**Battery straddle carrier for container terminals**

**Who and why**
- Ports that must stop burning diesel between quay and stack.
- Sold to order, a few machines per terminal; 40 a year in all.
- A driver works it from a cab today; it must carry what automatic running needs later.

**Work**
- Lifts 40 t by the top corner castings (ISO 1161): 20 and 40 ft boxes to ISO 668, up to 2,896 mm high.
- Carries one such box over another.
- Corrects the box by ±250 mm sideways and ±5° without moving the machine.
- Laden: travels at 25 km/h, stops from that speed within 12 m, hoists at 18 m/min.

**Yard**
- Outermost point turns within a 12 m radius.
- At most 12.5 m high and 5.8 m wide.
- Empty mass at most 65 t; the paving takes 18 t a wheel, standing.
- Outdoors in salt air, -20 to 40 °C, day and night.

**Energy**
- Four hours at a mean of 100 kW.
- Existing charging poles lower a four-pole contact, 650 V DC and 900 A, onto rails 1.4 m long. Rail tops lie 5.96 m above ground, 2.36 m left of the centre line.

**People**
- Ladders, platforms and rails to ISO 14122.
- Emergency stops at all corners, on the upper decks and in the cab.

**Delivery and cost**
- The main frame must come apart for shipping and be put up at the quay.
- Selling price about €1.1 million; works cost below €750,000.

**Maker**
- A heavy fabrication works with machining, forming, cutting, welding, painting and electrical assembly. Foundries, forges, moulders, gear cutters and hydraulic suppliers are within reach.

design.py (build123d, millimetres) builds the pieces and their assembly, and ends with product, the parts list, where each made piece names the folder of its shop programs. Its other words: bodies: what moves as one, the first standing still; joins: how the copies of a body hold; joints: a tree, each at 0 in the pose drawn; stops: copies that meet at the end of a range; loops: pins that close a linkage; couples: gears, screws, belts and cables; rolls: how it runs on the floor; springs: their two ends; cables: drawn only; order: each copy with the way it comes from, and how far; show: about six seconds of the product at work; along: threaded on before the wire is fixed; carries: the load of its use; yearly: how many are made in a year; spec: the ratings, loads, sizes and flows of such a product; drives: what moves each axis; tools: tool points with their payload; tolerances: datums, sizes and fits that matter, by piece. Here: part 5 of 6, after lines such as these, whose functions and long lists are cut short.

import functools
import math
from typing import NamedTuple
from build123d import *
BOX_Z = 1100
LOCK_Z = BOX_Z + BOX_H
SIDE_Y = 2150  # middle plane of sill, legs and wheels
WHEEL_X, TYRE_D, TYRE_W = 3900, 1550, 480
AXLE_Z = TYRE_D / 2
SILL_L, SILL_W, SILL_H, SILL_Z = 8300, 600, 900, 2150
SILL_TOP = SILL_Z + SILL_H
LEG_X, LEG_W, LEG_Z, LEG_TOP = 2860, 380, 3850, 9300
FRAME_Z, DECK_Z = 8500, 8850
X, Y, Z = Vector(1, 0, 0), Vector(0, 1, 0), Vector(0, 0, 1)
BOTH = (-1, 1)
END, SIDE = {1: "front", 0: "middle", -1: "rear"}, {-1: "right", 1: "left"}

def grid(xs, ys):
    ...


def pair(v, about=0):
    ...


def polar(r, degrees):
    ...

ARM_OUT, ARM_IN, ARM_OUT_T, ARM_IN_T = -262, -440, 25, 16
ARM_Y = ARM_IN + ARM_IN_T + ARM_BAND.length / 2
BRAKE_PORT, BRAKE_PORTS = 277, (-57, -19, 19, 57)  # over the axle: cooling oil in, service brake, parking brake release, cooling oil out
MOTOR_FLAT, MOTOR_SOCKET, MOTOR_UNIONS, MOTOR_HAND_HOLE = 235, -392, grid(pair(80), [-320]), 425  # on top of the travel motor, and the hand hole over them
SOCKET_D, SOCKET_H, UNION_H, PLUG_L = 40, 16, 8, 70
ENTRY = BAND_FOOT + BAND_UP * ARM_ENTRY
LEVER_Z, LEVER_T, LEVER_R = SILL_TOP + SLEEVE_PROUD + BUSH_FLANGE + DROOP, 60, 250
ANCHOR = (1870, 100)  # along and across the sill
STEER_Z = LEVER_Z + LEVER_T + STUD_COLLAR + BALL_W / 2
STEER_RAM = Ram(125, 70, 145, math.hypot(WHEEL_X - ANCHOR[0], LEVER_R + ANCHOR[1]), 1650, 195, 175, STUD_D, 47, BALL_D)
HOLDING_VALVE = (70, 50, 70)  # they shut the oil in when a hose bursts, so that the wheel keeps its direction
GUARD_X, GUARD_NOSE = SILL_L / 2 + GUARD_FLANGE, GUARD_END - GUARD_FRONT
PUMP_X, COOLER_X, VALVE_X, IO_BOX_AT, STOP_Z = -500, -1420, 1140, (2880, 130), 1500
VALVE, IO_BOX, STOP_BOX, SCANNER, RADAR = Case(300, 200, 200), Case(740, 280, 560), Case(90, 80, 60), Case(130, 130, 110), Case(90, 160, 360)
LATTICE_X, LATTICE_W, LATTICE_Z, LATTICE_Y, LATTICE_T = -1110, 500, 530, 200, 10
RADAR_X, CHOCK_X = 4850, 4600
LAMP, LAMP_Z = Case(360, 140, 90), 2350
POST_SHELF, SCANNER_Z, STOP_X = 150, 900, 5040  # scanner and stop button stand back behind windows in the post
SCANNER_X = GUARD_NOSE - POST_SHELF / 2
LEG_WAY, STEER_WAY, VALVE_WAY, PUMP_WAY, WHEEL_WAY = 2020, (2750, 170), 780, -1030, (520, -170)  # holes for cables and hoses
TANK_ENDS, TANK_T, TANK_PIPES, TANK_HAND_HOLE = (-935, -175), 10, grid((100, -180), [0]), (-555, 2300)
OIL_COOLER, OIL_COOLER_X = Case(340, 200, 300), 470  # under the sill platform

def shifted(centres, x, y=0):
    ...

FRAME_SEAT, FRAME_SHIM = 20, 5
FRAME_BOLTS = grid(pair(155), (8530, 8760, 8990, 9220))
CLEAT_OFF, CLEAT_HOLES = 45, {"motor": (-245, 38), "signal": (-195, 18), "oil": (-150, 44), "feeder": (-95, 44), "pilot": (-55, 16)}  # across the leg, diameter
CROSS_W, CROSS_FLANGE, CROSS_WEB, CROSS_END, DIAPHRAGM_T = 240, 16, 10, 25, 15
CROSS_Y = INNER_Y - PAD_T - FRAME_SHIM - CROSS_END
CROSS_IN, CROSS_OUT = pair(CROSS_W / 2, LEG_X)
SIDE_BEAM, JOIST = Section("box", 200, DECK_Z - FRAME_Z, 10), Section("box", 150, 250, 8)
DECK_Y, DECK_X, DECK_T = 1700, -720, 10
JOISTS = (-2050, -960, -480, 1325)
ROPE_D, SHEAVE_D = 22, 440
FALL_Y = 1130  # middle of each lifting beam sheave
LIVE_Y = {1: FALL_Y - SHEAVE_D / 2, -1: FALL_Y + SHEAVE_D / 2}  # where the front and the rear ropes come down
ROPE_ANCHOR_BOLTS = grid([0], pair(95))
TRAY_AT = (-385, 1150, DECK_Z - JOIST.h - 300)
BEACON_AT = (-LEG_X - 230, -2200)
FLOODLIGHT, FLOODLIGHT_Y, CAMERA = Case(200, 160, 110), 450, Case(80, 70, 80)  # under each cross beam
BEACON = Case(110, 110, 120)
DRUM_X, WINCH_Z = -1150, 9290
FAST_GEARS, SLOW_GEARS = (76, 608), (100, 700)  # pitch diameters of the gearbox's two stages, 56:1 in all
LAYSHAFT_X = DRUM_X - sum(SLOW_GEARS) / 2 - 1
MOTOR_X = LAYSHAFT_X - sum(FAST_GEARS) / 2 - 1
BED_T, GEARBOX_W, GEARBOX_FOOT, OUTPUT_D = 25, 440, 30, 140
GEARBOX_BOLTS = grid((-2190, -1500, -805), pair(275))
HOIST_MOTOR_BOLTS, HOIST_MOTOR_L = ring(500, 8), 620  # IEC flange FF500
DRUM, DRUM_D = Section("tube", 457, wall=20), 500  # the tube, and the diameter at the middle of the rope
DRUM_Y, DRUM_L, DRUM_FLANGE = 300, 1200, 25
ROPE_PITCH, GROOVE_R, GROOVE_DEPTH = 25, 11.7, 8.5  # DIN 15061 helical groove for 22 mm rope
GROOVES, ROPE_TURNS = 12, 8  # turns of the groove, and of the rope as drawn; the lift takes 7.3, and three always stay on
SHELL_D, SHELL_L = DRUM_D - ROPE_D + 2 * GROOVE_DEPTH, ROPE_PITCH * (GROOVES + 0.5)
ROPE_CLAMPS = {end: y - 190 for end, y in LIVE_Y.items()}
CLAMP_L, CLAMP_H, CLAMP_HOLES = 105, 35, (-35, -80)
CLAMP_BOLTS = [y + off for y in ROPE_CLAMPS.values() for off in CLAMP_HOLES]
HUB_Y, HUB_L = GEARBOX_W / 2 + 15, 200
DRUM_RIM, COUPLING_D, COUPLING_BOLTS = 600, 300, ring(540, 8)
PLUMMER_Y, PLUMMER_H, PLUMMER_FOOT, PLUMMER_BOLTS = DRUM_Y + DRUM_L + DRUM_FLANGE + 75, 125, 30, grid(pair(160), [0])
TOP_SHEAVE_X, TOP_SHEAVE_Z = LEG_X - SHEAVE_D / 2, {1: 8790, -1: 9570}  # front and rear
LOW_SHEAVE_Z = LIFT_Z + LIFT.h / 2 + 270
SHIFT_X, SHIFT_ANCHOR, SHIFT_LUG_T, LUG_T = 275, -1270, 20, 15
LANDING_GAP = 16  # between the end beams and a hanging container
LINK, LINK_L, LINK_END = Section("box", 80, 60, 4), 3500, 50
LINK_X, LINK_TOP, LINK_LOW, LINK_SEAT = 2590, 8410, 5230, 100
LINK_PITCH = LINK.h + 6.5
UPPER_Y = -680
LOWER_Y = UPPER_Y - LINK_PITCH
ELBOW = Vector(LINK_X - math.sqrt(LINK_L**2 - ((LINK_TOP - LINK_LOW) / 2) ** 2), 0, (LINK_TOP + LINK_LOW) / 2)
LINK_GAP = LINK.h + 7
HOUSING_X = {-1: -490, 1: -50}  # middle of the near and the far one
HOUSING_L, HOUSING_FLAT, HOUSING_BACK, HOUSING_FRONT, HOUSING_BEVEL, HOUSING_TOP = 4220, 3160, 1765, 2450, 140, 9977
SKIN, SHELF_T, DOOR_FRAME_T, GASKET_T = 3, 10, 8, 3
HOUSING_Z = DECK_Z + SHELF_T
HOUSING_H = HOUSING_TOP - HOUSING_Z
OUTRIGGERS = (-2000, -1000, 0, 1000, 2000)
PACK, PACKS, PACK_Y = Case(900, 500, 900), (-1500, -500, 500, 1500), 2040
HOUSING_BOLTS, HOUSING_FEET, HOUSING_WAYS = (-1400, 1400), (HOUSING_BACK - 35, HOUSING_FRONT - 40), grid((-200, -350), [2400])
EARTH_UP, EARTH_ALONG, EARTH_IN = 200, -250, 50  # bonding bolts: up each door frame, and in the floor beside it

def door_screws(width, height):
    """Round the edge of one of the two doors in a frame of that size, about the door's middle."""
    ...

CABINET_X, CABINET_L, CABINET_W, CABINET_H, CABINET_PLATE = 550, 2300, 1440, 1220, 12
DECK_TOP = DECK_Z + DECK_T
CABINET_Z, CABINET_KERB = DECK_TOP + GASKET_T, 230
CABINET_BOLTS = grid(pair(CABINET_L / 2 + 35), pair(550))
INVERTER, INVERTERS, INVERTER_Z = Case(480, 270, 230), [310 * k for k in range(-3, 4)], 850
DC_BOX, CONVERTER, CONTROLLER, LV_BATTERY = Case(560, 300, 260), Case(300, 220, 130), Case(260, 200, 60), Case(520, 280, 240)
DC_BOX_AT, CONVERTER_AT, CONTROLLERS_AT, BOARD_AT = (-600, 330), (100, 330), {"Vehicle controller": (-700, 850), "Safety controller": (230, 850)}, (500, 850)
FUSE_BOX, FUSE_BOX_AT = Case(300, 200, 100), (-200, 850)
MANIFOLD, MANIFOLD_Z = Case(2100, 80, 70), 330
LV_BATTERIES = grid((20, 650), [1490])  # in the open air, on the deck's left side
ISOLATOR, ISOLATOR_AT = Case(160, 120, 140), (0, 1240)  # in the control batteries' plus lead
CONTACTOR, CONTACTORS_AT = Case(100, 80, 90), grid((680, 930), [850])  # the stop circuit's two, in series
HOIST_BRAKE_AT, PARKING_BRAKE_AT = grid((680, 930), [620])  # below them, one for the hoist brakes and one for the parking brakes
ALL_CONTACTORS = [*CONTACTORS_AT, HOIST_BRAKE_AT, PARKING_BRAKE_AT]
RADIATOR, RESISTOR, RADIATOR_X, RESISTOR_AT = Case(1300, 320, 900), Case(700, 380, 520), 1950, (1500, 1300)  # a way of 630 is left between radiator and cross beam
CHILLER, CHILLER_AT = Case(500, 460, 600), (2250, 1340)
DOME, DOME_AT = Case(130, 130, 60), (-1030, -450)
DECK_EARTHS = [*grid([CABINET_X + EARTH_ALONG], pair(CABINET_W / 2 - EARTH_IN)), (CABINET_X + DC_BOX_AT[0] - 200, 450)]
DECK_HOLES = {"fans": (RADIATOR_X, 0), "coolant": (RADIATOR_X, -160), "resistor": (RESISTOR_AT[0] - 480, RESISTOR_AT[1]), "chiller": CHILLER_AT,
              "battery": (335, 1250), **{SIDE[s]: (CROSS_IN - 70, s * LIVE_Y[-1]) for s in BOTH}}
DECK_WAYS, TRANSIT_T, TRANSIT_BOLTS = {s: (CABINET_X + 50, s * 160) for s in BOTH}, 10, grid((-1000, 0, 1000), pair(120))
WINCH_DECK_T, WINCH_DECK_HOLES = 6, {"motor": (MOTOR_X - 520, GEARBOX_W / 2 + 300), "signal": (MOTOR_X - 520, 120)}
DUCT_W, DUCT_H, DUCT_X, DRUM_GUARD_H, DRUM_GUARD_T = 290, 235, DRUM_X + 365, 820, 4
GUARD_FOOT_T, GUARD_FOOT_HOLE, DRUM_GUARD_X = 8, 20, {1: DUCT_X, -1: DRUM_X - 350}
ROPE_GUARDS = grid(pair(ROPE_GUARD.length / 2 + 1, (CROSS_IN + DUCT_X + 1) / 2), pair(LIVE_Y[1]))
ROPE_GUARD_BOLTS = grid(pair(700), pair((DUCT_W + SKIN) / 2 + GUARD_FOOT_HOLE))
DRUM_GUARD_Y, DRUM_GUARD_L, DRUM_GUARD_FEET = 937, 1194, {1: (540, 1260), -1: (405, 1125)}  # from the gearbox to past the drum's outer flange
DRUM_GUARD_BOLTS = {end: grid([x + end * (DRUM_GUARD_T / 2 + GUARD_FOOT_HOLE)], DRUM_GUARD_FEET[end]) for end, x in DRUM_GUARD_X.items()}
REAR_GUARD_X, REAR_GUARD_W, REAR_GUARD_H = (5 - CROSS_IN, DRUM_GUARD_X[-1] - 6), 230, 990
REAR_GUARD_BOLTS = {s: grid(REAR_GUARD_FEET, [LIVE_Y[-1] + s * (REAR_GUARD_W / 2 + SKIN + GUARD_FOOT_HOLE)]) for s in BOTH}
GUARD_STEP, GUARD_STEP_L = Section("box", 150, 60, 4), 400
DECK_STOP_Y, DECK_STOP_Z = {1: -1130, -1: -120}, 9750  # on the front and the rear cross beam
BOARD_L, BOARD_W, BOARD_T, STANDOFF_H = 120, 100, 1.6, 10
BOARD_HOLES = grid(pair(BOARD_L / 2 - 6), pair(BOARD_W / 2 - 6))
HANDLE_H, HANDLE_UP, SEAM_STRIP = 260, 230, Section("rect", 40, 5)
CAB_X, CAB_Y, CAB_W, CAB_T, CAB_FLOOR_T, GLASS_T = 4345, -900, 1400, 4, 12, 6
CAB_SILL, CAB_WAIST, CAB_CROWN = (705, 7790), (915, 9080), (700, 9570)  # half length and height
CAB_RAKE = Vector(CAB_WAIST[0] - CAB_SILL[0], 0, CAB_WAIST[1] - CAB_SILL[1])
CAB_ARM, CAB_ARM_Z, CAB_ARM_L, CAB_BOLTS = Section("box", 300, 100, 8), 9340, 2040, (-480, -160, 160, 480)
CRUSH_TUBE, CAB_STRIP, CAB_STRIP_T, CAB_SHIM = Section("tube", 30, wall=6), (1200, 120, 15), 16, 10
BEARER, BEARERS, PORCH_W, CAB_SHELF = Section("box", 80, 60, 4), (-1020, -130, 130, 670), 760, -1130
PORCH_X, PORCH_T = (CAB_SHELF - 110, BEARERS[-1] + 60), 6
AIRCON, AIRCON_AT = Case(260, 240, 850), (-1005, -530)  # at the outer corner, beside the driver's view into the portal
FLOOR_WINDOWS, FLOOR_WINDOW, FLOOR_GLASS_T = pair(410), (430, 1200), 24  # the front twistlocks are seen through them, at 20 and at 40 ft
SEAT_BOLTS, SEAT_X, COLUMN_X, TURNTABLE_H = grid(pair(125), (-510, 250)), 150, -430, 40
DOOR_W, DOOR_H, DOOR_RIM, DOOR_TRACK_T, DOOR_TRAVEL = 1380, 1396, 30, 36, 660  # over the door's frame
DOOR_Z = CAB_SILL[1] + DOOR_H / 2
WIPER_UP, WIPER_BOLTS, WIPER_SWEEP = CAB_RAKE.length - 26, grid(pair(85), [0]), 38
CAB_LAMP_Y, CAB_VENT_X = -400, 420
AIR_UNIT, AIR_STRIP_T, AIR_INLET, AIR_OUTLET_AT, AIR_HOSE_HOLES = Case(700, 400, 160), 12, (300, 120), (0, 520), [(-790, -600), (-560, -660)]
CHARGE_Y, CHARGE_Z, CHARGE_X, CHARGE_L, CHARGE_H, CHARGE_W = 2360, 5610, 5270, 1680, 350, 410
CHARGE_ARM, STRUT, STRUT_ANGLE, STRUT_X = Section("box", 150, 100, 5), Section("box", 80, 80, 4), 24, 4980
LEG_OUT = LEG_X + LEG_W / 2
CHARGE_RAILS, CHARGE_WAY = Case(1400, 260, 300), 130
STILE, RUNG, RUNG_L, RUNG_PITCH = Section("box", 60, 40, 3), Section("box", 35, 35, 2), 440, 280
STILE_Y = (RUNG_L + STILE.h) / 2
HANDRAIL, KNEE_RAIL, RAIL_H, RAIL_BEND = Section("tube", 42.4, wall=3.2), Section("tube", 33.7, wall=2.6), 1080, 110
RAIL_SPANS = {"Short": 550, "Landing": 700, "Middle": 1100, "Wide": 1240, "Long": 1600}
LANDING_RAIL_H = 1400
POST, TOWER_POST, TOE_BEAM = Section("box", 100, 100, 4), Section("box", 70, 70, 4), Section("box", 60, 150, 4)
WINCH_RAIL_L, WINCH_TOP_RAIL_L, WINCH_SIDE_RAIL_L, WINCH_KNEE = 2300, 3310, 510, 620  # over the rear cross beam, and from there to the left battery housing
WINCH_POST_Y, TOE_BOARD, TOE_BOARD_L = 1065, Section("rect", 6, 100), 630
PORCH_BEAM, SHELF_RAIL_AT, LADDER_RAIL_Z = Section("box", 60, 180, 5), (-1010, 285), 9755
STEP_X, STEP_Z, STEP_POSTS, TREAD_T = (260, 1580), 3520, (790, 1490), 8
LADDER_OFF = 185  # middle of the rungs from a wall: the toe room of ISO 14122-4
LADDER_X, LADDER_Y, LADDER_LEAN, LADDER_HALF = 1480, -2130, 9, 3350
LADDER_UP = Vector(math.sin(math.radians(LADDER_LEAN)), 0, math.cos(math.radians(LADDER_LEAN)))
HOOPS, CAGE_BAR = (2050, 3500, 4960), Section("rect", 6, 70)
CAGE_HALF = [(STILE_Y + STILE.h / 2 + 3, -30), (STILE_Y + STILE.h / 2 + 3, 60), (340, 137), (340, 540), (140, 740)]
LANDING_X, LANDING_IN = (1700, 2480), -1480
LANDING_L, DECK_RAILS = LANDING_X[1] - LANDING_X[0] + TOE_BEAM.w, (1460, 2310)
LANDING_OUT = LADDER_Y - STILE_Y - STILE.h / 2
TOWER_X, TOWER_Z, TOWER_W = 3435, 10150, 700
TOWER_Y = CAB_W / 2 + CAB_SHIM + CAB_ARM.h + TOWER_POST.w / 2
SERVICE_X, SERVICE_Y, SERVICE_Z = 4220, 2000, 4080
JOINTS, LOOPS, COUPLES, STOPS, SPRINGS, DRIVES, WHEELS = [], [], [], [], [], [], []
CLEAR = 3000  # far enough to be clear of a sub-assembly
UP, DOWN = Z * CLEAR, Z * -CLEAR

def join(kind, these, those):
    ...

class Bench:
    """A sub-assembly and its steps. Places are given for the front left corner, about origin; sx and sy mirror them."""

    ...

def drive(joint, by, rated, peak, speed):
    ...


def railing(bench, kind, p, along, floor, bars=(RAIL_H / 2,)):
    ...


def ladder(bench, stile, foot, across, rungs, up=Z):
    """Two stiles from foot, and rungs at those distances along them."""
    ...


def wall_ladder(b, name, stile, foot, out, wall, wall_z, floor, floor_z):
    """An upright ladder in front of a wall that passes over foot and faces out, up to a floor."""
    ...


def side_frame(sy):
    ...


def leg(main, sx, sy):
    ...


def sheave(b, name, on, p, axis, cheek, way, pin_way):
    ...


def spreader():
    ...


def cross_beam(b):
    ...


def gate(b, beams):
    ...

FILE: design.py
def top_access(b, deck, cross_top, cross_web):
    """The ladder's landing, the deck rails, the cab's arms and the tower over them."""
    z = DECK_TOP + TOE_BEAM.h / 2
    sides = b.put("Landing side beam", [b.axial((x, LANDING_OUT, z), Y) for x in LANDING_X], weld=deck)
    front = b.put("Landing front beam", b.axial((LANDING_X[0] - TOE_BEAM.w / 2, LANDING_OUT - TOE_BEAM.w / 2, z), X), weld=sides)
    z, bars = DECK_TOP + TOE_BEAM.h, (LANDING_RAIL_H / 3, LANDING_RAIL_H * 2 / 3)
    railing(b, "Landing", (sum(LANDING_X) / 2, LANDING_OUT - TOE_BEAM.w / 2, z), X, front, bars)
    railing(b, "Landing", (LANDING_X[0], LANDING_OUT + 420, z), Y, sides[0], bars)
    gate(b, sides)
    for x in DECK_RAILS:
        toe = b.put("Landing front beam", b.axial((x - LANDING_L / 2, DECK_Y - 60, z - TOE_BEAM.h / 2), X), weld=deck)
        railing(b, "Landing", (x, DECK_Y - 60, z), X, toe, bars)
    for y in (-950, 1150):
        railing(b, "Middle", (CROSS_OUT - 28, y, LEG_TOP), -Y, cross_top)
    posts = []
    for s in BOTH:
        y = CAB_Y + s * ((CAB_W + CAB_ARM.h) / 2 + CAB_SHIM)
        gusset = b.put("Cab arm gusset", b.flat((CROSS_OUT, y, CAB_ARM_Z - CAB_ARM.w / 2), X, Z), X * CLEAR, weld=cross_web)
        arm = b.put("Cab arm", b.axial((CROSS_OUT, y, CAB_ARM_Z), X, Z), X * CLEAR, weld=[cross_web, gusset])
        b.put("Cab arm spacer", [b.axial((CAB_X + x, y - CAB_ARM.h / 2, CAB_ARM_Z), Y) for x in CAB_BOLTS], Y * s * CLEAR, weld=arm)
        spots = pair((RUNG_L + TOWER_POST.w) / 2, TOWER_X)
        posts += b.put("Tower post", [b.axial((x, CAB_Y + s * TOWER_Y, CAB_ARM_Z - CAB_ARM.w / 2)) for x in spots], weld=arm)
        b.put("Rung", [b.axial((TOWER_X - RUNG_L / 2, CAB_Y + s * TOWER_Y, TOWER_Z - RUNG_PITCH * k), X) for k in (1, 2, 3)], Y * s * CLEAR, weld=posts[-2:])
    floor = b.put("Tower floor", b.flat((TOWER_X, CAB_Y, TOWER_Z), X, Z), weld=posts)
    for x in pair(TOWER_W / 2 - 40, TOWER_X):
        railing(b, "Long", (x, CAB_Y + 40, TOWER_Z), Y, floor)
    railing(b, "Short", (TOWER_X, CAB_Y - TOWER_Y - 10, TOWER_Z), -X, floor)
    foot = Vector(CROSS_OUT, 280, CAB_SILL[1])
    outer, _ = wall_ladder(b, "cab ladder", "Cab ladder stile", foot, X, cross_web, (FRAME_Z + LEG_TOP) / 2, cross_top, LEG_TOP)
    root = Vector(foot.X + LADDER_OFF + STILE.w / 2, foot.Y + STILE_Y, LADDER_RAIL_Z)
    rail = b.put("Ladder side rail", b.flat(root, Z, X), X * CLEAR, weld=outer)
    b.put("Wide knee bar", [b.axial(root + (x, 0, (HANDRAIL.w - RAIL_SPANS["Wide"]) / 2)) for x in range(150, 750, 150)], Y * CLEAR, weld=rail)
    return front


def winch(top):
    b = top.aside("winch")
    drum_axis, motor_axis = Vector(DRUM_X, 0, WINCH_Z), Vector(MOTOR_X, 0, WINCH_Z)
    shafts = {"output": ("drums", drum_axis), "layshaft": ("layshaft", Vector(LAYSHAFT_X, 0, WINCH_Z)), "input": ("hoist rotors", motor_axis)}
    _, output, layshaft, pinion = b.unit(UP, ("Hoist gearbox case", b.flat((0, 0, 0), X, Z)),
                                         *[(f"Hoist gearbox {shaft}", b.axial(axis, Y), body) for shaft, (body, axis) in shafts.items()])
    for body, axis in shafts.values():
        b.joint(body, "hinge", "frame", body, axis, Y)
    for follower, driver, gears, between in (("layshaft", "drums", SLOW_GEARS, [layshaft, output]), ("hoist rotors", "layshaft", FAST_GEARS, [pinion, layshaft])):
        COUPLES.append({"follows": follower, "drive": driver, "ratio": -gears[1] / gears[0], "between": between, "unit": True})
    for s in BOTH:
        e = b.about(sy=s)
        d = e.aside(f"{SIDE[s]} drum", "drums")
        shell = d.put("Drum", d.axial(drum_axis + Y * DRUM_Y, Y, Z))
        for y in ROPE_CLAMPS.values():
            d.put(f"{SIDE[s].capitalize()} grooved shell", d.axial(drum_axis + Y * y, Y, Z), Y * CLEAR, weld=shell)
        d.put("Drum drive flange", d.axial(drum_axis + Y * (DRUM_Y - DRUM_FLANGE / 2), Y), weld=shell)
        flange = d.put("Drum flange", d.axial(drum_axis + Y * (DRUM_Y + DRUM_L + DRUM_FLANGE / 2), Y), weld=shell)
        stub = d.put("Drum journal", d.axial(drum_axis + Y * (DRUM_Y + DRUM_L + DRUM_FLANGE), Y), Y * CLEAR, weld=flange)
        d.put("Rope clamp", [d.axial((DRUM_X, y, WINCH_Z + SHELL_D / 2), Z, X * s) for y in ROPE_CLAMPS.values()])
        d.bolts("M16x80", [(DRUM_X, y, WINCH_Z + SHELL_D / 2 + CLAMP_H) for y in CLAMP_BOLTS])
        boss, _ = e.unit(Y * CLEAR, *[(f"Drum coupling {part}", e.axial(drum_axis + Y * HUB_Y, Y), "drums") for part in ("hub", "sleeve")])
        join("press", boss, output)
        e.take(d, Y * CLEAR)
        for x, z in COUPLING_BOLTS:
            Bench(e.name, "drums", sy=s, steps=e.steps).bolts("M24x50", [drum_axis + (x, DRUM_Y, z)], Y, [Y * 30, Vector(x, 0, z) * 6])
        _, race = e.unit(Y * CLEAR, ("Drum bearing housing", e.axial((DRUM_X, PLUMMER_Y, WINCH_Z - PLUMMER_H))),
                         ("Drum bearing inner ring", e.axial(drum_axis + Y * (PLUMMER_Y - 30), Y), "drums"))
        join("press", race, stub)
    top.take(b)
    for s in BOTH:
        e = top.about(sy=s)
        for x, y in GEARBOX_BOLTS[1::2]:
            e.bolts("M24x55", [(x, y, DECK_Z + BED_T + GEARBOX_FOOT)])
        e.bolts("M24x55", [(*p, WINCH_Z - PLUMMER_H + PLUMMER_FOOT) for p in shifted(PLUMMER_BOLTS, DRUM_X, PLUMMER_Y)])
        place = e.axial(motor_axis + Y * (GEARBOX_W / 2), Y)
        *motor, _ = e.unit([Y * 120, UP], ("Hoist motor stator", place), ("Hoist motor rotor", place, "hoist rotors"), ("Hoist motor brake", place))
        join("press", motor[1], pinion)  # a sliding spline, which lets the motor come off
        for k in BOTH:
            e.bolts("M16x40", [(MOTOR_X + x, GEARBOX_W / 2 + 15, WINCH_Z + z) for x, z in HOIST_MOTOR_BOLTS if x * k > 0], Y, [X * k * 150, UP])
    drive("hoist", motor, 590000, 740000, 333)
    lift = math.pi * DRUM_D / 360 / 2  # mm a degree, in two falls
    # The motors turn the drums and the ropes lift both beams; the couples run from the driven joint back to the motors
    COUPLES.insert(0, {"follows": "drums", "drive": "hoist", "ratio": 1 / lift, "cable": True})
    COUPLES.append({"follows": "rear hoist.slide", "drive": "drums", "ratio": lift, "cable": True})


def panels(b, kind, frame, centre, width, height):
    """The two screwed panels, on their gaskets, of a door frame that faces +Y."""
    b.put(f"{kind} gasket", [b.flat(centre + (x, GASKET_T / 2, 0), X, Z) for x in pair(width / 4)], [Y * 20, UP], glue=frame)
    names = []
    for end in BOTH:
        leaf, face = b.aside(f"{END[end]} {SIDE[b.sy]} {kind.lower()} panel"), centre + (end * width / 4, GASKET_T + SKIN, 0)
        names.append(leaf.put(f"{kind} panel", b.flat(face - Y * (SKIN / 2), X, Z)))
        if kind == "Cabinet":
            leaf.put("Panel handle", b.flat(face + Z * HANDLE_UP, Z, Y), Y * CLEAR, weld=names[-1])
        b.take(leaf, [Y * 20, UP])
    b.bolts("M8x16", [centre + (x + a, GASKET_T + SKIN, z) for x in pair(width / 4) for a, z in door_screws(width, height)], Y, [Y * 200, UP])
    return names


def rear_rope_guard(here, floor):
    b = here.aside(f"{SIDE[here.sy]} rear rope guard")
    lid = b.put("Rear rope guard top", b.flat((0, LIVE_Y[-1], floor), X, Z))
    for s in BOTH:
        wall = b.put("Rear rope guard side", b.flat((0, LIVE_Y[-1] + s * (REAR_GUARD_W + SKIN) / 2, floor), X, Z), Y * s * CLEAR, weld=lid)
        b.put("Guard foot", [b.flat((*p, floor + GUARD_FOOT_T / 2), X, Y * s) for p in REAR_GUARD_BOLTS[s]], DOWN, weld=wall)
    here.take(b)
    here.bolts("M10x16", [(*p, floor + GUARD_FOOT_T) for s in BOTH for p in REAR_GUARD_BOLTS[s]])


def hoist_guards(top):
    """Ropes, sheaves and drums are shut in wherever the deck leads past them. One stop button is by the ladder's landing, and one in the winch bay."""
    floor = DECK_Z + WINCH_DECK_T
    for s in BOTH:
        here = top.about(sy=s)
        rear_rope_guard(here, floor)
        b = here.aside(f"{SIDE[s]} drum guard")
        front = b.put("Drum guard front", b.flat((0, DRUM_GUARD_Y, floor), X, Z))
        back = b.put("Drum guard back" if s > 0 else "Right drum guard back", b.flat((0, DRUM_GUARD_Y, floor), X, Z), weld=front)
        b.put("Drum guard end", b.flat((0, DRUM_GUARD_Y + (DRUM_GUARD_L + DRUM_GUARD_T) / 2, floor), X, Z), Y * CLEAR, weld=[front, back])
        for end, wall, z in ((1, front, 480), (-1, back, 350)):
            b.put("Drum guard step", b.axial((DRUM_GUARD_X[end] + end * (DRUM_GUARD_T + GUARD_STEP.w) / 2, 740, floor + z), Y), X * end * CLEAR, weld=wall)
            b.put("Guard foot", [b.flat((*p, floor + GUARD_FOOT_T / 2), Y, X * end) for p in DRUM_GUARD_BOLTS[end]], DOWN, weld=wall)
        here.take(b)
        here.bolts("M10x16", [(*p, floor + GUARD_FOOT_T) for p in DRUM_GUARD_BOLTS[1] + DRUM_GUARD_BOLTS[-1]], then=[Y * 60, UP])
    for k, at in enumerate(ROPE_GUARDS):
        here = top.about((*at, DECK_TOP))
        b = here.aside(f"rope guard {k + 1}")
        duct = b.put("Rope guard", b.flat((0, 0, 0), Y, Z))
        b.put("Guard foot", [b.flat((x, y, GUARD_FOOT_T / 2), X, Y * y) for x, y in ROPE_GUARD_BOLTS], DOWN, weld=duct)
        here.take(b, [Z * 100, X * 200, UP] if k < 2 else UP)
        here.bolts("M10x16", [(*p, GUARD_FOOT_T) for p in ROPE_GUARD_BOLTS])
    for end, y in DECK_STOP_Y.items():
        b, stop = top.about(sx=end), Vector(LEG_X, y, DECK_STOP_Z)
        b.unit([X * -300, UP], *[(f"Emergency stop {part}", b.axial(stop, -X)) for part in ("box", "button")])
        b.bolts("M10x20", [stop + (-STOP_BOX.lug, off, 0) for off, _ in STOP_BOX.holes], -X, [UP])


def battery_housing(here, shelf):
    here.put("Cable grommet", [here.axial((*p, DECK_Z), -Z) for p in HOUSING_WAYS], DOWN, press=shelf)
    here.earth((-EARTH_ALONG, HOUSING_FRONT - EARTH_IN, HOUSING_Z), Z, -X)
    for x in PACKS:
        here.mount("Battery pack", PACK, (x, PACK_Y, HOUSING_Z))
    b, centre = here.aside(f"{SIDE[here.sy]} housing"), Vector(0, HOUSING_FRONT, HOUSING_Z + HOUSING_H / 2)
    front = b.put("Housing door frame", b.flat(centre - Y * (DOOR_FRAME_T / 2), X, Z))
    b.put("Housing foot", [b.flat((x, 0, HOUSING_Z + DOOR_FRAME_T / 2)) for x in HOUSING_BOLTS], weld=front)
    ends = b.put("Housing end", [b.flat((0, 0, centre.Z), X * s) for s in BOTH], weld=front)
    back = b.put("Housing back", b.flat((0, 0, HOUSING_Z), Y, Z), weld=ends)
    roof = b.put("Housing roof", b.flat((0, 0, HOUSING_TOP + SKIN / 2)), weld=[front, back, *ends])
    b.put("Roof seam strip", b.flat((0, 0, HOUSING_TOP + 1.5 * SKIN)), weld=roof)
    b.earth((0, HOUSING_FRONT - DOOR_FRAME_T, HOUSING_Z + EARTH_UP), -Y, -Z)
    here.take(b)
    here.bolts("M10x16", [(x, HOUSING_FEET[0], HOUSING_Z + SKIN) for x in HOUSING_BOLTS])
    here.bolts("M10x20", [(x, HOUSING_FEET[1], HOUSING_Z + DOOR_FRAME_T) for x in HOUSING_BOLTS], then=[Z * 200, Y * CLEAR])
    doors = panels(here, "Housing", front, centre, HOUSING_FLAT, HOUSING_H)
    if here.sy < 0:
        for piece, x, panel in zip(("Name board", "Number board"), pair(HOUSING_FLAT / 4), doors):
            here.put(piece, here.flat(centre + (x, GASKET_T + SKIN + 1, 80), X, Z), Y * CLEAR, glue=panel)


def cabinet(top, deck):
    top.put("Cabinet base gasket", top.flat((CABINET_X, 0, DECK_TOP + GASKET_T / 2)), glue=deck)
    for piece, at in zip(("Motor cable transit", "Supply cable transit"), DECK_WAYS.values()):
        top.put(piece, top.flat((*at, DECK_TOP + TRANSIT_T / 2)))
        top.bolts("M10x20", [(*p, DECK_TOP + TRANSIT_T) for p in shifted(TRANSIT_BOLTS, *at)])
    for at in DECK_EARTHS:
        top.earth((*at, DECK_TOP), Z, X)
    for at in LV_BATTERIES:
        top.mount("Control battery", LV_BATTERY, (*at, DECK_TOP))
    top.mount(["Isolator box", "Isolator handle"], ISOLATOR, (*ISOLATOR_AT, DECK_TOP))
    here = top.about((CABINET_X, 0, CABINET_Z))
    b, face = here.aside("cabinet"), CABINET_PLATE / 2
    ends = b.put("Mounting plate", b.flat((0, 0, 0), X, Z))
    ends = b.put("Cabinet end", [b.flat((0, 0, 0), X * s, Z) for s in BOTH], weld=ends)
    frames = b.put("Cabinet door frame", [b.flat((0, y, CABINET_H / 2), X, Z) for y in pair((CABINET_W - DOOR_FRAME_T) / 2)], weld=ends)
    b.put("Cabinet roof", b.flat((0, 0, CABINET_H + SKIN / 2)), weld=ends + frames)
    for s, frame in zip(BOTH, frames):
        b.put("Cabinet seam strip", b.axial((0, s * (CABINET_W + SEAM_STRIP.h) / 2, CABINET_KERB)), Y * s * CLEAR, weld=frame)
        b.earth((0, s * (CABINET_W / 2 - DOOR_FRAME_T), EARTH_UP), Y * -s, -Z)
    b.put("Antenna dome", b.axial((*DOME_AT, CABINET_H + SKIN)))
    b.bolts("M10x16", [(*p, CABINET_H) for p in shifted(DOME.holes, *DOME_AT)], -Z)
    for x in INVERTERS:
        b.mount("Inverter", INVERTER, (x, -face, INVERTER_Z), -Y, Z, way=[Y * -300, DOWN], then=[Y * -300, DOWN])
    b.mount("Coolant manifold", MANIFOLD, (0, -face, MANIFOLD_Z), -Y, way=[Y * -300, DOWN], then=[Y * -300, DOWN])
    for piece, case, (x, z) in ((["DC link box", "DC disconnector handle"], DC_BOX, DC_BOX_AT), ("DC converter", CONVERTER, CONVERTER_AT), *[(n, CONTROLLER, at) for n, at in CONTROLLERS_AT.items()],
                                ("Fuse box", FUSE_BOX, FUSE_BOX_AT), *[("Brake contactor", CONTACTOR, at) for at in ALL_CONTACTORS]):
        b.mount(piece, case, (x, face, z), Y, way=[Y * 300, DOWN], then=[Y * 300, DOWN])
    holes, way = shifted(BOARD_HOLES, *BOARD_AT), [Y * 300, DOWN]
    b.put("Board spacer", [b.axial((x, face, z), Y) for x, z in holes], way)
    b.put("Stop relay board", b.axial((BOARD_AT[0], face + STANDOFF_H, BOARD_AT[1]), Y, -X), way)
    b.put("Board screw", [b.axial((x, face + STANDOFF_H + BOARD_T, z), Y) for x, z in holes], way)
    here.take(b)
    here.bolts("M10x16", [(x, y, SKIN) for x, y in CABINET_BOLTS])
    for s, frame in zip(BOTH, frames):
        panels(here.about(here.origin, sy=s), "Cabinet", frame, Vector(0, CABINET_W / 2, (CABINET_H + CABINET_KERB) / 2), CABINET_L, CABINET_H - CABINET_KERB)


def winch_rails(b, floors, beams, web):
    """Across the whole back of the winch bay, and along its left side to the battery housing; the right housing closes the other side."""
    z, w, x, y = DECK_Z + WINCH_DECK_T, TOWER_POST.w, TOWER_POST.w / 2 - CROSS_IN, (WINCH_TOP_RAIL_L - TOWER_POST.w) / 2
    behind, before = pair((STILE.h + w) / 2, x)
    inner = [b.put("Winch rail post", b.axial((x, s * WINCH_POST_Y, z)), weld=[floors[s], web]) for s in BOTH]
    outer = [b.put("Winch rail post", b.axial((x, s * y, DECK_Z)), weld=web) for s in BOTH]
    last = b.put("Winch rail post", b.axial((x + w + WINCH_SIDE_RAIL_L, y, DECK_Z)), weld=beams[1])
    b.put("Winch rail", b.axial((before, -WINCH_RAIL_L / 2, z + WINCH_KNEE), Y, Z), weld=inner)
    b.put("Winch top rail", b.axial((behind, -WINCH_TOP_RAIL_L / 2, z + RAIL_H), Y, Z), weld=inner + outer)
    b.put("Winch side rail", [b.axial((x + w / 2, y, DECK_Z + up), X, Z) for up in (RAIL_H / 2, RAIL_H)], Y * CLEAR, weld=[outer[1], last])
    b.put("Toe board", b.axial((-CROSS_IN, y - (w + TOE_BOARD.w) / 2, DECK_Z + TOE_BOARD.h / 2), X), [Y * -20, UP], weld=[beams[1], outer[1], last])

def top_frame():
    b, cheeks, shelves, floors = Bench("top frame"), {}, {}, {}
    rear_flange, rear_top, rear_web, _, cheeks[-1] = cross_beam(b.about((LEG_X, 0, 0), sx=-1))
    beams = b.put("Side beam", [b.axial((-CROSS_IN, y, (FRAME_Z + DECK_Z) / 2), X) for y in pair(DECK_Y - SIDE_BEAM.w / 2)], weld=[rear_flange, rear_web])
    front = Bench("front cross beam", origin=(LEG_X, 0, 0))
    front_flange, cross_top, front_web, outer_web, cheeks[1] = cross_beam(front)
    b.take(front, X * CLEAR)
    join("weld", beams, [front_flange, front_web])
    joists = b.put("Joist", [b.axial((x, SIDE_BEAM.w - DECK_Y, DECK_Z - JOIST.h / 2), Y) for x in JOISTS], weld=beams)
    b.put("Cable tray", [b.flat((TRAY_AT[0], s * TRAY_AT[1], TRAY_AT[2]), Y, Z) for s in BOTH], DOWN, weld=joists)
    b.put("Upper link lug", [b.flat((LINK_X, y, LINK_TOP), X, Z) for y in pair((LINK_GAP + LUG_T) / 2, UPPER_Y)], DOWN, weld=front_web)
    b.put("Winch bed", b.flat((0, 0, DECK_Z + BED_T / 2)), weld=joists[:2])
    deck = b.put("Deck", b.flat((0, 0, DECK_Z + DECK_T / 2)), weld=[*beams, front_web])
    for end, flange in zip(BOTH, (rear_top, cross_top)):
        b.put("Stop bracket", b.flat((end * (LEG_X + 5), DECK_STOP_Y[end], 0), Y, Z), weld=flange)
    for s, beam in zip(BOTH, beams):
        e = b.about((HOUSING_X[s], 0, 0), sy=s)
        outriggers = e.put("Outrigger", [e.flat((x, 0, 0), Y, Z) for x in OUTRIGGERS], weld=beam)
        shelves[s] = e.put("Battery shelf", e.flat((0, 0, DECK_Z + SHELF_T / 2)), weld=outriggers)
        foot = b.put("Pedestal foot", b.flat((DRUM_X, s * PLUMMER_Y, DECK_Z + BED_T / 2)), weld=beam)
        pedestal = b.put("Pedestal", b.axial((DRUM_X, s * PLUMMER_Y, DECK_Z + BED_T)), weld=foot)
        b.put("Pedestal top", b.flat((DRUM_X, s * PLUMMER_Y, WINCH_Z - PLUMMER_H - BED_T / 2)), weld=pedestal)
        floors[s] = b.put("Winch deck", b.flat((0, 0, DECK_Z + WINCH_DECK_T / 2), X, Y * s), [Z * 60, Y * s * -30, X * 400, UP], weld=[beam, rear_web, *joists[:2]])
    winch_rails(b, floors, beams, rear_web)
    landing = top_access(b, deck, cross_top, outer_web)
    for name, p in DECK_HOLES.items():
        z, w = (DECK_Z, -Z) if name in ("fans", "coolant", "chiller") else (DECK_TOP, Z)
        b.put("Cable grommet", b.axial((*p, z), w), w * CLEAR, press=deck)
    for s, floor in floors.items():
        b.put("Cable grommet", [b.axial((x, s * y, DECK_Z + WINCH_DECK_T)) for x, y in WINCH_DECK_HOLES.values()], press=floor)
        for y in pair(FLOODLIGHT_Y):
            b.mount("Floodlight", FLOODLIGHT, (s * LEG_X, y, FRAME_Z), -Z, Y)
        b.mount("Camera", CAMERA, (s * LEG_X, 0, FRAME_Z), -Z, Y)
    winch(b)
    for sx, sy in grid(BOTH, BOTH):
        sheave(b.about(sx=sx, sy=sy), f"{END[sx]} {SIDE[sy]} top sheave", "frame", (TOP_SHEAVE_X, LIVE_Y[sx], TOP_SHEAVE_Z[sx]), Y, cheeks[sx][sy],
               [X * -260, UP], [X * -400, DOWN] if sx > 0 else [X * -200, UP])
        b.put("Rope anchor", b.axial((sx * LEG_X, sy * LIVE_Y[-sx], LEG_TOP)))
        b.bolts("M16x35", [(*p, LEG_TOP + 15) for p in shifted(ROPE_ANCHOR_BOLTS, sx * LEG_X, sy * LIVE_Y[-sx])])
    hoist_guards(b)
    cabinet(b, deck)
    b.mount("Battery chiller", CHILLER, (*CHILLER_AT, DECK_TOP))
    b.mount("Radiator", RADIATOR, (RADIATOR_X, 0, DECK_TOP), u=Y)
    b.mount("Brake resistor", RESISTOR, (*RESISTOR_AT, DECK_TOP))
    for s in BOTH:
        battery_housing(b.about((HOUSING_X[s], 0, 0), sy=s), shelves[s])
    return b, landing


def cab(main):
    here = main.about((CAB_X, CAB_Y, 0))
    b, rake, z = here.aside("cab"), CAB_RAKE.normalized(), CAB_SILL[1]
    floor = b.put("Cab floor", b.flat((0, 0, z - CAB_FLOOR_T / 2)))
    bearers = b.put("Cab bearer", [b.axial((x, -CAB_W / 2, z - CAB_FLOOR_T - BEARER.h / 2), Y) for x in BEARERS], DOWN, weld=floor)
    porch = b.put("Porch floor", b.flat((0, CAB_W / 2, z - CAB_FLOOR_T + PORCH_T / 2)), weld=bearers)
    edge = Vector(PORCH_X[0], CAB_W / 2 + PORCH_W + PORCH_BEAM.w / 2, z - CAB_FLOOR_T - BEARER.h + PORCH_BEAM.h / 2)
    edge_beam, porch_z = b.put("Porch edge beam", b.axial(edge, X), Y * CLEAR, weld=[*bearers, porch]), z - CAB_FLOOR_T + PORCH_T
    sides = [b.put(piece, b.flat((0, y, 0), X, Z), weld=floor) for piece, y in zip(("Cab side", "Cab door side"), pair((CAB_W - CAB_T) / 2))]
    ends = {}
    for s, side in zip(BOTH, sides):
        b.put("Cab hanger strip", b.flat((0, s * (CAB_W / 2 - CAB_T - CAB_STRIP_T / 2), CAB_ARM_Z), X, Z), weld=side)
        foot, up, out = Vector(s * CAB_SILL[0], 0, z), Vector(s * rake.X, 0, rake.Z), Vector(s * rake.Z, 0, -rake.X)
        ends[b.put("Cab end", b.flat(foot - out * (CAB_T / 2), Y, up), X * s * CLEAR, weld=sides)] = foot, up, out
    roof = b.put("Cab roof", b.flat((0, 0, 0), X, Z), weld=sides)
    railing(b, "Long", (-225, edge.Y, edge.Z + PORCH_BEAM.h / 2), X, edge_beam)
    railing(b, "Short", (BEARERS[-1], CAB_W / 2 + PORCH_W / 2 + 35, porch_z), -Y, porch)
    b.put("Toe board", b.axial((BEARERS[-1] + 30, edge.Y - PORCH_BEAM.w / 2, porch_z + TOE_BOARD.h / 2), -Y), weld=[porch, edge_beam])
    ceiling, window = CAB_CROWN[1] - CAB_T, [Z * -700, Y * -CLEAR]
    b.put("Air unit strip", [b.flat((CAB_VENT_X, y, ceiling - AIR_STRIP_T / 2)) for y in pair(AIR_UNIT.holes[-1][0])], window, weld=roof)
    b.mount("Cab air unit", AIR_UNIT, (CAB_VENT_X, 0, ceiling - AIR_STRIP_T), -Z, Y, window, window)
    b.put("Guard grommet", [b.axial((*p, z - CAB_FLOOR_T), -Z) for p in AIR_HOSE_HOLES], DOWN, press=floor)
    b.put("Air outlet", b.axial((*AIR_OUTLET_AT, z - CAB_FLOOR_T), -Z), DOWN, press=floor)
    b.put("Roof vent", b.axial((CAB_VENT_X, 0, CAB_CROWN[1])), glue=roof)
    b.put("Floor pane", [b.flat((x, 0, z + FLOOR_GLASS_T / 2)) for x in FLOOR_WINDOWS], [Z * 500, Y * -CLEAR], glue=floor)
    sideways = b.axial((0, 0, z), Z, -Y)  # the driver faces the load's middle, and turns to face either way of travel
    turntable, seat = b.unit([Z * 85, Y * -CLEAR], ("Seat turntable", b.axial((0, 0, z))), ("Seat", sideways, "driver's station"))
    b.joint("seat swivel", "hinge", "frame", "driver's station", (0, 0, z + TURNTABLE_H), Z, holds_by=[turntable, seat])
    for s in BOTH:
        b.bolts("M10x20", [(x, y, z + 10) for x, y in SEAT_BOLTS if x * s > 0], then=[Z * 120, X * s * CLEAR])
    for s, (end, (foot, up, out)) in zip(BOTH, ends.items()):
        b.put("End pane", b.flat(foot + out * (GLASS_T / 2), Y, up), X * s * CLEAR, glue=end)
        pivot, name = foot + up * WIPER_UP, f"{END[s]} wiper"
        wiper = b.unit(out * CLEAR, ("Wiper motor", b.axial(pivot, out, Y * s)), ("Wiper arm", b.axial(pivot, out, Y * s), name))
        b.bolts("M8x10", [pivot + Y * y + out * 5 for y, _ in WIPER_BOLTS], out)
        b.joint(name, "hinge", "frame", name, pivot + out * 30, out, range=[-WIPER_SWEEP, WIPER_SWEEP])
        drive(name, wiper, 8, 30, 100)
    pane = b.put("Side pane", b.flat((0, -(CAB_W + GLASS_T) / 2, 0), X, Z), Y * -CLEAR, glue=sides[0])
    b.put("Window bar", b.flat((0, -CAB_W / 2 - GLASS_T - 2, z + CAB_RAKE.Z / 2), X, Z), Y * -CLEAR, glue=pane)
    b.put("Door side pane", b.flat((350, (CAB_W + GLASS_T) / 2, DOOR_Z), X, Z), [Y * 40, UP], glue=sides[1])
    doorway = Vector(0, (CAB_W + DOOR_TRACK_T) / 2, DOOR_Z)
    track, leaf = b.unit([Y * 30, UP], ("Door track", b.flat(doorway, X, Z)), ("Sliding door", b.flat(doorway - X * (DOOR_TRAVEL / 2), X, Z), "cab door"))
    join("glue", track, sides[1])
    b.joint("cab door", "slide", "frame", "cab door", doorway, X, range=[0, DOOR_TRAVEL], holds_by=[track, leaf])
    STOPS.extend({"joint": "cab door", "at": at, "between": [leaf, track]} for at in (0, DOOR_TRAVEL))
    b.mount("Floodlight", FLOODLIGHT, (0, CAB_LAMP_Y, z - CAB_FLOOR_T), -Z, Y)
    b.mount("Air conditioner", AIRCON, (*AIRCON_AT, z), u=Y, way=Y * -CLEAR)
    (x, y), half = SHELF_RAIL_AT, RAIL_SPANS["Wide"] / 2
    shoe = b.put("Rail foot", b.flat((x, y + half, (porch_z + z) / 2)), weld=porch)
    railing(b, "Wide", (x, y, z), Y, [floor, shoe])
    for s in BOTH:
        b.put("Toe board", b.axial((x - (HANDRAIL.w + TOE_BOARD.w) / 2 - 1, y, z + TOE_BOARD.h / 2), Y * s), weld=floor)
    here.take(b, X * CLEAR)
    for s in BOTH:
        here.put("Cab shim", here.flat((0, s * (CAB_W + CAB_SHIM) / 2, CAB_ARM_Z), X, Z), X * CLEAR)
        here.bolts("M16x130", [(x, s * (CAB_W / 2 + CAB_SHIM + CAB_ARM.h), CAB_ARM_Z) for x in CAB_BOLTS], Y * s)


def charging_point(b, leg_face, guard):
    posts = b.put("Service post", [b.axial((x, y, SILL_TOP)) for x, y in grid((SERVICE_X + 20, SERVICE_X + 300), (SERVICE_Y - 80, SERVICE_Y + 200))], weld=guard)
    floor = b.put("Service platform", b.flat((SERVICE_X, SERVICE_Y, SERVICE_Z + TREAD_T), Y, Z), weld=posts)
    b.put("Service handrail", b.flat((0, SERVICE_Y - 110, 0), X, Z), weld=[floor, guard])
    steps = b.aside("service ladder")
    stiles = ladder(steps, "Short stile", (SERVICE_X - 300, SERVICE_Y, SERVICE_Z + TREAD_T), Y, range(RUNG_PITCH, 2400, RUNG_PITCH))
    b.take(steps)
    join("weld", stiles, floor)
    under, (x, z) = CHARGE_Z - CHARGE_ARM.h / 2, polar(1, STRUT_ANGLE)
    arm = b.put("Charging arm", b.axial((LEG_OUT, CHARGE_Y, CHARGE_Z), X), Y * CLEAR, weld=leg_face)
    shoe = b.put("Strut shoe", b.flat((STRUT_X + 6, CHARGE_Y, under - 55), Y, Z), Y * CLEAR, weld=arm)
    b.put("Charging strut", b.axial((LEG_OUT, CHARGE_Y, under - 55 - (STRUT_X - LEG_OUT) * z / x), Vector(x, 0, z), Vector(-z, 0, x)), Y * CLEAR, weld=[leg_face, shoe])
    hood, seat = b.aside("charging hood"), Vector(CHARGE_X, CHARGE_Y, under + CHARGE_ARM.h)
    trough = hood.put("Charging hood", b.flat(seat, Y, Z))
    inlet, _ = hood.put("Charging hood end", [b.flat(seat + X * x, Y, Z) for x in pair((CHARGE_L + SKIN) / 2)], weld=trough)
    hood.put("Sill grommet", b.axial(seat + (-CHARGE_L / 2 - SKIN, 0, CHARGE_WAY), -X), X * -CLEAR, press=inlet)
    b.take(hood)
    b.mount("Charging contact", CHARGE_RAILS, seat + Z * SKIN)


def caged_ladder(main, landing):
    b, foot = main.aside("caged ladder"), Vector(LADDER_X, LADDER_Y, STEP_Z)
    back, rungs = LADDER_UP.cross(Y), range(RUNG_PITCH, 5700, RUNG_PITCH)
    lower = ladder(b, "Lower stile", foot, Y, [s for s in rungs if s < LADDER_HALF - 50], LADDER_UP)
    upper = ladder(b, "Upper stile", foot + LADDER_UP * LADDER_HALF, Y, [s - LADDER_HALF + 15 for s in rungs if s > LADDER_HALF], LADDER_UP)
    for below, above in zip(lower, upper):
        join("weld", below, above)
    hoops = [b.put("Cage hoop", b.flat(foot + LADDER_UP * s, Y, back), back * CLEAR, weld=upper if s > LADDER_HALF else lower) for s in HOOPS]
    side, corner = CAGE_HALF[3], CAGE_HALF[4]
    seats = [(0, corner[1], 90)] + [(s * y, d, 90 - s * a) for s in BOTH for y, d, a in ((side[0], 220, 90), (side[0], 440, 90), ((side[0] + corner[0]) / 2, (side[1] + corner[1]) / 2, 45))]
    for y, depth, angle in seats:
        out = Y * polar(1, angle)[0] + back * polar(1, angle)[1]
        start = foot + LADDER_UP * (HOOPS[0] - CAGE_BAR.h / 2) + Y * y + back * depth - out * CAGE_BAR.w
        b.put("Cage strip", b.axial(start, LADDER_UP, out), [out * -30, LADDER_UP * 2 * CLEAR], weld=hoops)
    main.take(b)
    join("weld", lower, "Sill platform-1")
    join("weld", upper[0], landing)


def folding_arm(b):
    top, low = Vector(LINK_X, UPPER_Y, LINK_TOP), Vector(LINK_X, LOWER_Y, LINK_LOW)
    for name, p, body in (("upper link", top, "frame"), ("lower link", low, "front lifting beam")):
        elbow, link = ELBOW + Y * p.Y, b.aside(name, name)
        along = (elbow - p).normalized()
        tube = link.put("Folding arm link", b.axial(p - along * LINK_END, along, Y.cross(along)))
        link.put("Link bush", [b.axial(q + Y * (LINK.h / 2), -Y) for q in (p, elbow)], Y * CLEAR, press=tube)
        b.take(link, [along * 400, Y * 500, X * -3 * CLEAR] if body == "frame" else [along * 400, Z * 500, X * -3 * CLEAR])
        Bench(b.name, body, steps=b.steps).pin("Link pin", 30, LINK_GAP + 2 * LUG_T, p, -Y, f"{name.capitalize()} lug-2", [Z * (ELBOW.Z - p.Z), X * 2 * CLEAR])
    elbow = ELBOW + Y * (UPPER_Y + LOWER_Y) / 2
    Bench(b.name, "upper link", steps=b.steps).pin("Elbow pin", 30, 2 * LINK_PITCH - 0.5, elbow, -Y, "Link bush-2", [X * -3 * CLEAR])
    b.joint("link shoulder", "hinge", "frame", "upper link", top, Y)
    b.joint("link elbow", "hinge", "upper link", "lower link", ELBOW + Y * LOWER_Y, Y)
    LOOPS.append({"between": ["lower link", "front lifting beam"], "at": low, "axis": Y})


def landed(lift):
    return {f"{END[sx]} {SIDE[sy]} landing pin": lift for sx, sy in grid(BOTH, BOTH)}


def carrier():
    b, guards = Bench("carrier"), {}
    for sy in BOTH:
        side, guards[sy] = side_frame(sy)
        b.take(side)
    legs = {corner: leg(b, *corner) for corner in grid(BOTH, BOTH)}
    b.take(spreader(), UP * 2)
    top, landing = top_frame()
    caged_ladder(b, landing)
    b.take(top, LADDER_UP * CLEAR)
    for sx, sy in grid(BOTH, BOTH):
        corner = b.about((LEG_X, CROSS_Y, 0), sx, sy)
        corner.put("Frame shim", corner.flat((0, CROSS_END + FRAME_SHIM / 2, 0), X, Z))
        for s in BOTH:
            corner.bolts("M24x55", [(x, 0, z) for x, z in FRAME_BOLTS if x * s > 0], -Y, [X * 60, Z * -1500, X * CLEAR] if s > 0 else [X * -60, UP])
    charging_point(b, legs[1, 1][1], guards[1])
    b.put("Beacon shelf", b.flat((*BEACON_AT, LEG_TOP + 5), -Y, X), weld=legs[-1, -1][0])
    b.mount("Beacon", BEACON, (*BEACON_AT, LEG_TOP + 10), u=Y)
    cab(b)
    folding_arm(b)
    b.put("Container", b.axial((0, 0, LOCK_Z)), [Z * -300, X * 5 * CLEAR], "container")
    b.joint("load", "slide", "spreader", "container", (0, 0, LOCK_Z), -Z, range=[-LANDING_GAP, BOX_Z], after={**landed(LANDING_GAP), **dict.fromkeys(LOCKS, 90)}, loose=True, holds_by=["Twistlock-1", "Container-1"])
    return b.steps


LOCKS = [f"{END[sx]} {SIDE[sy]} lock" for sx, sy in grid(BOTH, BOTH)]
STEPS = carrier()


# ---------------------------------------------------------------- ropes, cables and hoses
CABLES, RISERS = [], []  # RISERS: where a cable passes the deck, and its diameter
POWER, SIGNAL, OIL, HOSE = (36, "#1a1a1a rubber"), (12, "black rubber"), (30, "black rubber"), (16, "black rubber")
FEED, POLE, COOLANT, BOND = (16, "black rubber"), (30, "#1a1a1a rubber"), (22, "blue rubber"), (9, "green rubber")
CHARGE_POLE, LEAD, BRANCH = (40, "#1a1a1a rubber"), (8, "black rubber"), (18, "blue rubber")


def on(bench, body, *points):
    return [(body, bench.at(p)) for p in points]


def lay(kind, *stretches):
    """A cable through corners, each rounded to four diameters."""
    (d, finish), corners = kind, [corner for stretch in stretches for corner in stretch]
    legs = [b - a for (_, a), (_, b) in zip(corners, corners[1:])]
    through = [[*corners[0], legs[0].normalized()]]
    RISERS.extend((p.X, p.Y, d) for (_, p), run in zip(corners, legs) if (p.Z - DECK_Z) * (p.Z + run.Z - DECK_Z) < 0)
    for (body, p), before, after in zip(corners[1:], legs, legs[1:]):
        setback = min(4 * d * math.tan(math.radians(before.get_angle(after)) / 2) + 2, *[run.length * (0.9 if run in (legs[0], legs[-1]) else 0.49) for run in (before, after)])
        through += [[body, p + run.normalized() * (s * setback), run.normalized()] for s, run in zip(BOTH, (before, after))]
    CABLES.append({"d": d, "finish": finish, "through": [*through, [*corners[-1], legs[-1].normalized()]]})


def rope(sx, sy):
    """From its clamp round the drum, over the top sheave, under the lifting beam's sheave and up to its anchor."""
    y, through = LIVE_Y[sx], []
    drum, top = Vector(DRUM_X, sy * y, WINCH_Z), Vector(sx * TOP_SHEAVE_X, sy * y, TOP_SHEAVE_Z[sx])

    def wrap(body, centre, u, degrees, sense, r=SHEAVE_D / 2):
        c, s = polar(1, degrees)
        through.append([body, centre + (u * c + Z * s) * r, (Z * c - u * s) * sense])

    slope = math.degrees(math.asin((top.Z - WINCH_Z) / (top - drum).length) + math.asin((SHEAVE_D + sx * DRUM_D) / 2 / (top - drum).length))
    leaves = (ROPE_TURNS - 1) * 360 + (270 + slope if sx > 0 else 450 - slope)
    for degrees in [*range(90, int(leaves) - 30, 90), leaves]:
        turns = (degrees - 90) / 360
        wrap("drums" if degrees < leaves else "frame", Vector(DRUM_X, sy * (ROPE_CLAMPS[sx] + turns * ROPE_PITCH), WINCH_Z), X, degrees, 1, DRUM_D / 2)
    for degrees in (90 + slope, 45, 0):
        wrap("frame", top, X * sx, degrees, -1)
    for degrees in range(180, 361, 45):
        wrap(f"{END[sx]} lifting beam", Vector(sx * LEG_X, sy * FALL_Y, LOW_SHEAVE_Z), Y * (sx * sy), degrees, 1)
    CABLES.append({"d": ROPE_D, "finish": "blackened steel", "through": [*through, ["frame", (sx * LEG_X, sy * LIVE_Y[-sx], LEG_TOP), Z]]})


WHOLE, IN_CABINET = Bench("carrier"), Bench("cabinet", origin=(CABINET_X, 0, CABINET_Z))
UNDER_DECK, IN_SILL, LINE_X = DECK_Z - 170, SILL_Z + SILL_H / 2, LEG_X - LEG_W / 2 - CLEAT_OFF
TRAY_LANES = {"motor": (120, 8330), "signal": (60, 8375), "oil": (0, 8455), "feeder": (-90, 8410), "pilot": (-150, 8350)}  # across the tray, height


def up_leg(sx, sy, line, low=None):
    """From inside the sill, or from the height low, up through a leg's cleats."""
    y, z = SIDE_Y + CLEAT_HOLES[line][0], TRAY_LANES[line][1]
    foot = [(LINE_X, y, low)] if low else [(LEG_WAY, y, SILL_TOP - 130), (LEG_WAY, y, SILL_TOP + 130), (2440, y, 3620), (LINE_X, y, 4300)]
    return on(WHOLE.about(sx=sx, sy=sy), "frame", *foot, (LINE_X, y, z))


def to_cabinet(sx, sy, line, x, y, z):
    """From the top of a leg along the tray, and up to that point in the cabinet."""
    lane, level = sy * (TRAY_AT[1] + TRAY_LANES[line][0]), TRAY_LANES[line][1]
    x += CABINET_X
    return on(WHOLE, "frame", (sx * LINE_X, lane, level), (x, lane, level), (x, lane, UNDER_DECK), (x, y, UNDER_DECK), (x, y, CABINET_Z + z))


def to_terminals(sx, sy, x, y=200):
    """To the underside of the fuse box or, further along, of the safety controller."""
    return to_cabinet(sx, sy, "signal", x, y, 560) + on(IN_CABINET, "frame", (x, 35, 640), (x, 35, FUSE_BOX_AT[1] - FUSE_BOX.w / 2))


def wheel_loop(b, arm, offset, rise=0):
    """Out of the sill and, with slack for steering, into the wheel arm."""
    x, y, z = rise - WHEEL_WAY[0], WHEEL_WAY[1] + offset, ENTRY.Z + rise
    return on(b, "frame", (x, y, IN_SILL), (x, y, 2020), (x - 170, y - 150, z + 10)) + on(b, arm, (-400, ARM_Y + offset, z), *[(-190, ARM_Y + offset, z)] * (offset > 0))


def wire_sill(sy):
    sill, box = WHOLE.about((0, SIDE_Y, 0), sy=sy), Vector(*IO_BOX_AT, SILL_Z)

    def from_valve(y, lane, row=0):
        x, z = VALVE_WAY - row, SILL_TOP + 140 + row
        return on(sill, "frame", (VALVE_X - VALVE.l / 2, y, z), (x, y, z), (x, y, SILL_TOP - 120), (x, lane, IN_SILL))

    def from_box(k):
        return on(sill, "frame", box + X * 13 * k, box + (13 * k, 0, 120), (box.X + 13 * k, 205, IN_SILL + 13 * k)), IN_SILL + 13 * k

    for end in (-1, 0, 1):
        wheel, arm = sill.about((WHEEL_X * abs(end), SIDE_Y, 0), sx=end or -1), f"{END[end]} {SIDE[sy]} arm"
        x, z, port_z = PUMP_WAY + 18 * end, SILL_TOP + 330 + 18 * end, AXLE_Z + BRAKE_PORT
        cooler = on(sill, "frame", (COOLER_X + 220, 145, z), (x, 145, z), (x, 145, SILL_TOP - 120), (x, WHEEL_WAY[1] - 18, IN_SILL))
        service, release = from_valve(18 * end - 40, WHEEL_WAY[1] - 18), from_valve(18 * end - 40, WHEEL_WAY[1] - 36, 20)
        for source, x, (off, rise) in zip((cooler, service, release), BRAKE_PORTS, ((-17, -16), (-23, 0), (-17, 16))):
            lay(HOSE, source, wheel_loop(wheel, arm, off, rise), on(wheel, arm, (x, ARM_Y + off, ENTRY.Z + rise), (x, ARM_Y + 5, port_z), (x, ARM_OUT, port_z)))
        if not end:
            continue
        x, (union, y) = BRAKE_PORTS[-1], MOTOR_UNIONS[0]
        lay(HOSE, on(wheel, arm, (x, ARM_OUT, port_z), (x, y, port_z), (x, y, port_z + 200), (union, y, port_z + 200), (union, y, AXLE_Z + MOTOR_FLAT + UNION_H)))
        corner, name = sill.about(sill.origin, sx=end), f"{END[end]} {SIDE[sy]}"
        motor = on(wheel, arm, (0, MOTOR_SOCKET, AXLE_Z + MOTOR_FLAT + PLUG_L), (0, MOTOR_SOCKET, ENTRY.Z))
        inverter = INVERTERS[{(-1, -1): 2, (-1, 1): 3, (1, -1): 4, (1, 1): 5}[end, sy]]
        lay(POWER, motor, wheel_loop(wheel, arm, 10)[::-1], on(corner, "frame", (LEG_WAY, WHEEL_WAY[1] + 10, IN_SILL)), up_leg(end, sy, "motor"),
            to_cabinet(end, sy, "motor", inverter, -160, INVERTER_Z - INVERTER.l / 2))
        tail, along = Vector(*ANCHOR, STEER_Z), Vector(WHEEL_X - ANCHOR[0], -LEVER_R - ANCHOR[1]).normalized()
        for k, (x, y) in enumerate([*shifted(STEER_RAM.ports, 0, HOLDING_VALVE[1] - 1), (STEER_RAM.ports[0][0] - 80, STEER_RAM.tube / 2)]):
            way, port = Vector(STEER_WAY[0], STEER_WAY[1] + 18 * k, IN_SILL), tail + along * x + Z.cross(along) * y
            lay(HOSE if k < 2 else SIGNAL, from_valve(18 * k + 9 * end + 25, way.Y) if k < 2 else from_box(0)[0], on(corner, "frame", way, (way.X, way.Y, STEER_Z + 60)),
                on(corner, f"{name} steering barrel", port + Z.cross(along) * 90, port))
        for k, tip in ((end, [(RADAR_X, 7, STOP_Z), (STOP_X, 7, STOP_Z)]), (2 * end, [(x, -7, SCANNER_Z + 60) for x in (RADAR_X, SCANNER_X - SCANNER.w / 2)]),
                       (5 * end, [(RADAR_X + 60, 0, LAMP_Z), (STOP_X, 0, LAMP_Z)])):
            start, z = from_box(k)
            lay(SIGNAL, start, on(corner, "frame", (GUARD_X + 300, 205, z), (*tip[0][:2], z), *tip))
    drops = {3: [(VALVE_WAY + 40, 0, SILL_TOP - 120), (VALVE_WAY + 40, 0, SILL_TOP + 80), (VALVE_X - VALVE.l / 2, 0, SILL_TOP + 80)],
             -3: [(PUMP_WAY - 50, 0, SILL_TOP - 120), (PUMP_WAY - 50, 0, SILL_TOP + 200), (COOLER_X + 220, 0, SILL_TOP + 200)]}
    if sy < 0:
        drops[-4] = [(LATTICE_X, 0, SILL_Z + 120), (LATTICE_X, 0, LATTICE_Z - LATTICE_T)]
        drops[6] = [(VALVE_WAY - 50, 0, SILL_TOP - 120), (VALVE_WAY - 50, 0, SILL_TOP + 280), (OIL_COOLER_X + OIL_COOLER.w / 2, 0, SILL_TOP + 280)]
        drops[4] = [(RADAR_X, 0, SILL_TOP - 120), (RADAR_X, 0, SILL_TOP)]
    for k, tip in drops.items():
        start, z = from_box(k)
        lay(SIGNAL, start, on(sill, "frame", (tip[0][0], 205, z), *tip))
    lay(FEED, on(sill, "frame", box - Y * 30, box + (0, -30, 300), (LEG_WAY, -100, SILL_Z + 300)), up_leg(1, sy, "signal"), to_terminals(1, sy, -200 + 30 * sy))
    release = [(VALVE_X - VALVE.l / 2, 20, SILL_TOP + 60), *[(VALVE_WAY + 45, 20, z) for z in (SILL_TOP + 60, IN_SILL - 80)],
               *[(x, y, IN_SILL - 80) for x, y in ((350, 200), (TANK_ENDS[0] - 100, 200), (-LEG_WAY, -70))], (-LEG_WAY, -70, SILL_TOP + 130)]
    lay(SIGNAL, on(sill, "frame", *release), up_leg(-1, sy, "pilot")[2:], to_cabinet(-1, sy, "pilot", PARKING_BRAKE_AT[0] + 36 * sy, 80, PARKING_BRAKE_AT[1] - CONTACTOR.w / 2))
    lay(OIL, on(sill, "frame", *[(x, y, SILL_TOP + z) for x, y, z in ((PUMP_X + (200 if sy < 0 else 225), 0, 330), (850, 0, 330), (VALVE_X, 0, 360), (VALVE_X, 0, VALVE.h - 12))]))
    if sy < 0:
        lay(POWER, on(sill, "frame", (PUMP_X - 218, 30, SILL_TOP + 780), (PUMP_WAY, 30, SILL_TOP + 780), (PUMP_WAY, 30, IN_SILL), (-LEG_WAY, -60, IN_SILL)),
            up_leg(-1, sy, "feeder"), to_cabinet(-1, sy, "feeder", INVERTERS[6], -160, INVERTER_Z - INVERTER.l / 2))
        lay(OIL, on(sill, "frame", (PUMP_X + 160, 120, SILL_TOP + 330), (100, 120, SILL_TOP + 330), (260, 120, SILL_TOP + 280), (OIL_COOLER_X - OIL_COOLER.w / 2, 120, SILL_TOP + 280)))
        lay(OIL, from_valve(0, -100), on(sill, "frame", (LEG_WAY, -100, IN_SILL)), up_leg(1, sy, "oil"), along_arm(0, 58))
    return on(sill, "frame", (PUMP_X - (412 if sy < 0 else 223), -20, SILL_TOP + 250), (PUMP_WAY - 10, -20, SILL_TOP + 250), (PUMP_WAY - 10, -20, IN_SILL + 80),
              (-LEG_WAY, -110, IN_SILL + 80)) + up_leg(-1, sy, "oil")
